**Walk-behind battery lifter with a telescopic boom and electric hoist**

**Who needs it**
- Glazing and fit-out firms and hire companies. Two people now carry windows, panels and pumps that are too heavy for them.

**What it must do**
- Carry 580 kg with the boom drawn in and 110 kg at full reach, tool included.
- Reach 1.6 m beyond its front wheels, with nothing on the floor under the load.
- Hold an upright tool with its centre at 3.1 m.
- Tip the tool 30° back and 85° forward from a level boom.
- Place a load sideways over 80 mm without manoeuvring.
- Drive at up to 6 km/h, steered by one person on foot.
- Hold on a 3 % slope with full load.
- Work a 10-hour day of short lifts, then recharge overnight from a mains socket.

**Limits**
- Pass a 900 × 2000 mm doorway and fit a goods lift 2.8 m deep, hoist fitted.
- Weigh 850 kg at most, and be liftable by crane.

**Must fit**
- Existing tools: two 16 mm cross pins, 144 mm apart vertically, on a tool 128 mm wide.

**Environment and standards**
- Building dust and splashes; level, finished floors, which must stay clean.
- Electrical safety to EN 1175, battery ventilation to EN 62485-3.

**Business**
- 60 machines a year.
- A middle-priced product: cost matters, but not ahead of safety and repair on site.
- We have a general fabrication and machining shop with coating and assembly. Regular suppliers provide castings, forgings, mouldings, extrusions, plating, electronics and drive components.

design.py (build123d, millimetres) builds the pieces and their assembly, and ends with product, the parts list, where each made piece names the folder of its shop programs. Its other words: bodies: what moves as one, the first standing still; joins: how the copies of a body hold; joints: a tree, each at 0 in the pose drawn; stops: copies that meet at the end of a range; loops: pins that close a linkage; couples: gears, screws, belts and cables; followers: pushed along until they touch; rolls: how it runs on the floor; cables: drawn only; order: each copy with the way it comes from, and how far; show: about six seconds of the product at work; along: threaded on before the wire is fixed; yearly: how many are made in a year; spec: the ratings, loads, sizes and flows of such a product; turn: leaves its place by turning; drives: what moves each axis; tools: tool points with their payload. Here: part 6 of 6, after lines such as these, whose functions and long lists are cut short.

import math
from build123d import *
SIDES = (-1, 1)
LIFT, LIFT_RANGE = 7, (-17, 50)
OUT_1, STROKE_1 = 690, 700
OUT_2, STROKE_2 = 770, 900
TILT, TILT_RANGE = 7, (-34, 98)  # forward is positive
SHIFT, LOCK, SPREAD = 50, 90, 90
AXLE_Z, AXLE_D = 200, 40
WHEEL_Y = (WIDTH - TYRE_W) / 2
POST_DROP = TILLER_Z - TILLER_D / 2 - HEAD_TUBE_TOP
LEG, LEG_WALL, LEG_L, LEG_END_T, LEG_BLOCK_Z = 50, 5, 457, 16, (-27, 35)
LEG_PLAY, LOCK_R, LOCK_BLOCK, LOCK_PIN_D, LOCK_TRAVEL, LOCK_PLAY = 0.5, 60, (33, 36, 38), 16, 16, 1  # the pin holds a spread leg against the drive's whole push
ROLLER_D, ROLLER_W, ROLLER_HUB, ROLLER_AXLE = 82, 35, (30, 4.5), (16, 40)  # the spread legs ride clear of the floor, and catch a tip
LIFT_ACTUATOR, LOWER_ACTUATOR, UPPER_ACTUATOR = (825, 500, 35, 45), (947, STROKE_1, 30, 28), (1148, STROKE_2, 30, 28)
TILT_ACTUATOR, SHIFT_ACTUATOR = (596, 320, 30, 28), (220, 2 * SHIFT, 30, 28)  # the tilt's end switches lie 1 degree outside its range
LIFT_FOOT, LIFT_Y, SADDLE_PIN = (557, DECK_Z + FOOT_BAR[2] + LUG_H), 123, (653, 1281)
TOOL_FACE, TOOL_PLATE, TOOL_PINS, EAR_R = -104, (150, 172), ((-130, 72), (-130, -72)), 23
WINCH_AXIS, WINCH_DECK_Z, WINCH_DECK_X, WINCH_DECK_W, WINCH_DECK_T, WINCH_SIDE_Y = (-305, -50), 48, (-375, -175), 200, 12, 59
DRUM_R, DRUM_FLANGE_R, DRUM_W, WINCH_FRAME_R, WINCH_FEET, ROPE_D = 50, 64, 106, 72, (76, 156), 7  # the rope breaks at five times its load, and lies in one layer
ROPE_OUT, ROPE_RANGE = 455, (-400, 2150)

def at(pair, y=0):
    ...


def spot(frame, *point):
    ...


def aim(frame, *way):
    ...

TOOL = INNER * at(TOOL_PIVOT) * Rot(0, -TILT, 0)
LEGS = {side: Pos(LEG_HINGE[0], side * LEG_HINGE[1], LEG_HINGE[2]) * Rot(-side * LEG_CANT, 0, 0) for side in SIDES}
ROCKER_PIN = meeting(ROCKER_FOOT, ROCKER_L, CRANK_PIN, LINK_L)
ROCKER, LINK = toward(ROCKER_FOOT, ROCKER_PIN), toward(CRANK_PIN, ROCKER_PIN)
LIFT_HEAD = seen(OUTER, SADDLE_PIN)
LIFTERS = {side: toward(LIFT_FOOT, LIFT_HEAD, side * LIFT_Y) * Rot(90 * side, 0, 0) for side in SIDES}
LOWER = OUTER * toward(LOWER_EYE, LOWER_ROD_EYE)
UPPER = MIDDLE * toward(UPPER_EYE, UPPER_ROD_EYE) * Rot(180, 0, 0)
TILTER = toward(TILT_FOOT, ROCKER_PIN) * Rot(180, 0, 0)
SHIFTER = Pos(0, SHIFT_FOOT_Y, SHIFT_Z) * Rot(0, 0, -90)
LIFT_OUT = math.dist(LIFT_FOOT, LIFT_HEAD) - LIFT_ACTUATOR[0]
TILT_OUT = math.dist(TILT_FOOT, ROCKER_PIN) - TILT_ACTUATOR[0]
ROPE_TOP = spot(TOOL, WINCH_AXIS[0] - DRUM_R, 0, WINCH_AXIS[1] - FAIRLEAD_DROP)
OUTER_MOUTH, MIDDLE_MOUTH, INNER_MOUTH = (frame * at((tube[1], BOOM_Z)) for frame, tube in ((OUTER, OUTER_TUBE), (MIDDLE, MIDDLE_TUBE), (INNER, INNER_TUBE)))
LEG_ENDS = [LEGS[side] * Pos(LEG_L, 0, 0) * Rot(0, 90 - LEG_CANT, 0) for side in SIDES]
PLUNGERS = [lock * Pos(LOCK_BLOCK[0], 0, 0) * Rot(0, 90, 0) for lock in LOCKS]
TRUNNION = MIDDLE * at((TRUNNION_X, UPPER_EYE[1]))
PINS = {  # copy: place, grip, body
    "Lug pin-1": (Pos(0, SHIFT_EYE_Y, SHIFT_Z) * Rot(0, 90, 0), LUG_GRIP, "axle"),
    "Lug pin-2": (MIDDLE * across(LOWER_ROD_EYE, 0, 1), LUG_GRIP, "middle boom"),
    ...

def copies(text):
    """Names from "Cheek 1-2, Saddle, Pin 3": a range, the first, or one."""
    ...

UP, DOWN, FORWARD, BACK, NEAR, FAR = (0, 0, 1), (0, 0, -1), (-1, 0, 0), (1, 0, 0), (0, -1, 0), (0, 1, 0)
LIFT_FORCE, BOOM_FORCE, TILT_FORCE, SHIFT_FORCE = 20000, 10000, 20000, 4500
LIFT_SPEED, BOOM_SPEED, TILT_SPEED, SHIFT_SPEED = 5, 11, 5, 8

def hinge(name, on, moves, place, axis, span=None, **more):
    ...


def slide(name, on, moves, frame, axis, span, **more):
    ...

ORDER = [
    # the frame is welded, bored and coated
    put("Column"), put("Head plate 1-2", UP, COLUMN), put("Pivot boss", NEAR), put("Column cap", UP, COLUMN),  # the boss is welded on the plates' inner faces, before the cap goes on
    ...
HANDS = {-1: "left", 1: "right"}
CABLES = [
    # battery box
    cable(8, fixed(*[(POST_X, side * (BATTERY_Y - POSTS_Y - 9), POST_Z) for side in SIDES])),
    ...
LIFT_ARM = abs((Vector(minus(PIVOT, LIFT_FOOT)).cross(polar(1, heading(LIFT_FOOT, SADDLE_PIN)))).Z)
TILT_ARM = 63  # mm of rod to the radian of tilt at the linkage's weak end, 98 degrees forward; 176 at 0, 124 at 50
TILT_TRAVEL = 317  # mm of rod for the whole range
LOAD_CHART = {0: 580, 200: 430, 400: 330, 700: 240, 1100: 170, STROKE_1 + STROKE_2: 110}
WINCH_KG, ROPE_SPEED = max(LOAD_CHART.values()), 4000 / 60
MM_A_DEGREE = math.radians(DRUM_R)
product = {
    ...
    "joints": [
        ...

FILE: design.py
        slide("telescope 2", "middle boom", "inner boom", MIDDLE_MOUTH, FORWARD, (-OUT_2, STROKE_2 - OUT_2)),
        hinge("shift case", "frame", "shift case", SHIFTER.position, BACK),
        slide("shift rod", "shift case", "shift rod", SHIFTER, BACK, (-SHIFT, SHIFT)),
        hinge("lower case", "outer boom", "lower case", LOWER.position, FAR),
        hinge("upper case", "middle boom", "upper case", TRUNNION.position, FAR),
        slide("lower rod", "lower case", "lower rod", LOWER, BACK, (-OUT_1, STROKE_1 - OUT_1)),
        slide("upper rod", "upper case", "upper rod", UPPER, BACK, (-OUT_2, STROKE_2 - OUT_2)),
        hinge("tilt", "inner boom", "tool", TOOL.position, NEAR, [end - TILT for end in TILT_RANGE]),
        hinge("rocker", "inner boom", "rocker", ROCKER.position, NEAR),
        hinge("link", "tool", "link", LINK.position, NEAR),
        hinge("tilt case", "inner boom", "tilt case", TILTER.position, NEAR),
        slide("tilt rod", "tilt case", "tilt rod", TILTER, BACK, (-TILT_OUT, TILT_ACTUATOR[1] - TILT_OUT)),
        # the whole rope pays out only from a raised boom, as the hook reaches the floor first from a lower one; nothing interlocks them
        hinge("winch", "tool", "drum", (TOOL * at(WINCH_AXIS)).position, NEAR, [end / MM_A_DEGREE for end in ROPE_RANGE],
              after={"lift": LIFT_RANGE[1] - LIFT, "tilt": LIFT_RANGE[1] - TILT}),
        {"name": "rope", "type": "cord", "on": "tool", "moves": "hook", "at": ROPE_TOP, "axis": DOWN, "range": ROPE_RANGE},

        *[joint for k, (side, hand) in enumerate(HANDS.items()) for joint in (
            hinge(f"{hand} wheel", "axle", f"{hand} wheel", (0, side * WHEEL_Y, AXLE_Z), FAR),
            hinge(f"{hand} stabiliser", "frame", f"{hand} stabiliser", LEGS[side].position, aim(LEGS[side], 0, 0, side), (0, SPREAD),
                  after={f"{hand} plunger": LOCK_TRAVEL}, holds_by=[f"Index plunger pin-{k + 1}", f"Lock plate-{k + 1}"]),
            # a spring inside the bought plunger holds its pin in the slot
            slide(f"{hand} plunger", f"{hand} stabiliser", f"{hand} plunger", PLUNGERS[k], UP, (0, LOCK_TRAVEL), holds_by=[f"Index plunger pin-{k + 1}", f"Index plunger body-{k + 1}"]),
            hinge(f"{hand} roller", f"{hand} stabiliser", f"{hand} roller", spot(LEG_ENDS[k], 0, 0, LEG_END_T + ROLLER_AXLE[1] / 2), aim(LEG_ENDS[k], *UP)),
            hinge(f"{hand} lift case", "frame", f"{hand} lift case", LIFTERS[side].position, FAR),
            slide(f"{hand} lift rod", f"{hand} lift case", f"{hand} lift rod", LIFTERS[side], BACK, (-LIFT_OUT, LIFT_ACTUATOR[1] - LIFT_OUT)))],
    ],
    "loops": [
        *[{"between": [f"{hand} lift rod", "outer boom"], "at": list(at(LIFT_HEAD, side * LIFT_Y).position), "axis": FAR} for side, hand in HANDS.items()],
        *[{"between": [body, "rocker"], "at": list(at(ROCKER_PIN).position), "axis": FAR} for body in ("link", "tilt rod")],
        *[{"between": [body, PINS[pin][2]], "at": list(PINS[pin][0].position), "axis": aim(PINS[pin][0], *UP)}
          for body, pin in (("shift rod", "Lug pin-1"), ("lower rod", "Lug pin-2"), ("upper rod", "Eye pin-1"))],
    ],
    "couples": [{"follows": "rope", "drive": "winch", "ratio": MM_A_DEGREE, "drum": "Winch drum-1"}],
    "followers": [{"joint": "switch plunger", "between": ["Overload switch plunger-1", "Sensor bolt-1"], "toward": -1}],
    "stops": [
        {"joint": "steering.slide", "at": -POST_DROP, "between": ["Tiller hub-1", "Head tube-1"]},
        *[{"joint": "steering.turn", "at": side * LOCK, "between": ["Steering peg-1", "Steering stop-1"]} for side in SIDES],
        *[{"joint": f"{hand} stabiliser", "at": end, "between": [f"Lock block-{k + 1}", f"Lock plate-{k + 1}"]} for k, hand in enumerate(HANDS.values()) for end in (0, SPREAD)],
    ],
    "rolls": {"along": FORWARD, "wheels": [["left wheel", "Tyre-1"], ["right wheel", "Tyre-2"], ["travel", "Drive tyre-1"]], "driven_by": "travel"},
    "drives": [
        {"joint": "travel", "by": copies("Drive motor, Drive wheel"), "rated": 80, "peak": 240, "speed": 637, "brake": True},
        {"joint": "side shift", "by": copies("Shift actuator motor, Shift actuator rod"), "rated": SHIFT_FORCE, "peak": SHIFT_FORCE, "speed": SHIFT_SPEED, "brake": True},
        {"joint": "lift", "by": copies("Lift actuator motor, Lift actuator rod"), "rated": round(2 * LIFT_FORCE * LIFT_ARM / 1000), "peak": round(2 * LIFT_FORCE * LIFT_ARM / 1000),
         "speed": round(math.degrees(LIFT_SPEED / LIFT_ARM), 1), "brake": True},
        {"joint": "telescope 1", "by": copies("Lower actuator motor, Lower actuator rod"), "rated": BOOM_FORCE, "peak": BOOM_FORCE, "speed": BOOM_SPEED, "brake": True},
        {"joint": "telescope 2", "by": copies("Upper actuator motor, Upper actuator rod"), "rated": BOOM_FORCE, "peak": BOOM_FORCE, "speed": BOOM_SPEED, "brake": True},
        # torque and speed change along the linkage: this is the least torque and the mean speed
        {"joint": "tilt", "by": copies("Tilt actuator motor, Tilt actuator rod"), "rated": TILT_FORCE * TILT_ARM / 1000, "peak": TILT_FORCE * TILT_ARM / 1000,
         "speed": round((TILT_RANGE[1] - TILT_RANGE[0]) * TILT_SPEED / TILT_TRAVEL, 1), "brake": True},
        {"joint": "winch", "by": copies("Winch motor, Winch drum"), "rated": round(WINCH_KG * 9.81 * DRUM_R / 1000), "peak": round(1.25 * WINCH_KG * 9.81 * DRUM_R / 1000),
         "speed": round(ROPE_SPEED / MM_A_DEGREE), "brake": True},
    ],
    "tools": [{"on": "Tool plate-1", "at": spot(TOOL, TOOL_FACE, 0, 0), "payload_kg": min(LOAD_CHART.values())}],
    "cables": CABLES,
    "order": ORDER,
    "show": [
        {"move": {"winch": -320, "left plunger": LOCK_TRAVEL, "right plunger": LOCK_TRAVEL}, "seconds": 0.8},
        {"move": {"telescope 1": -500, "telescope 2": -550, "left stabiliser": SPREAD, "right stabiliser": SPREAD}, "seconds": 1.3},
        {"move": {"travel": -190, "left plunger": 0, "right plunger": 0}, "seconds": 1},
        {"move": {"lift": 36, "tilt": 36, "steering.turn": 45}, "seconds": 1.3},
        {"move": {"telescope 1": 0, "telescope 2": 100, "side shift": SHIFT, "steering.turn": 0}, "seconds": 1.2},
        {"move": {"winch": 60}, "seconds": 0.8},
    ],
    "spec": {"grams": 725000, "volts": 24, "watts": 140, "run_hours": 10},
}
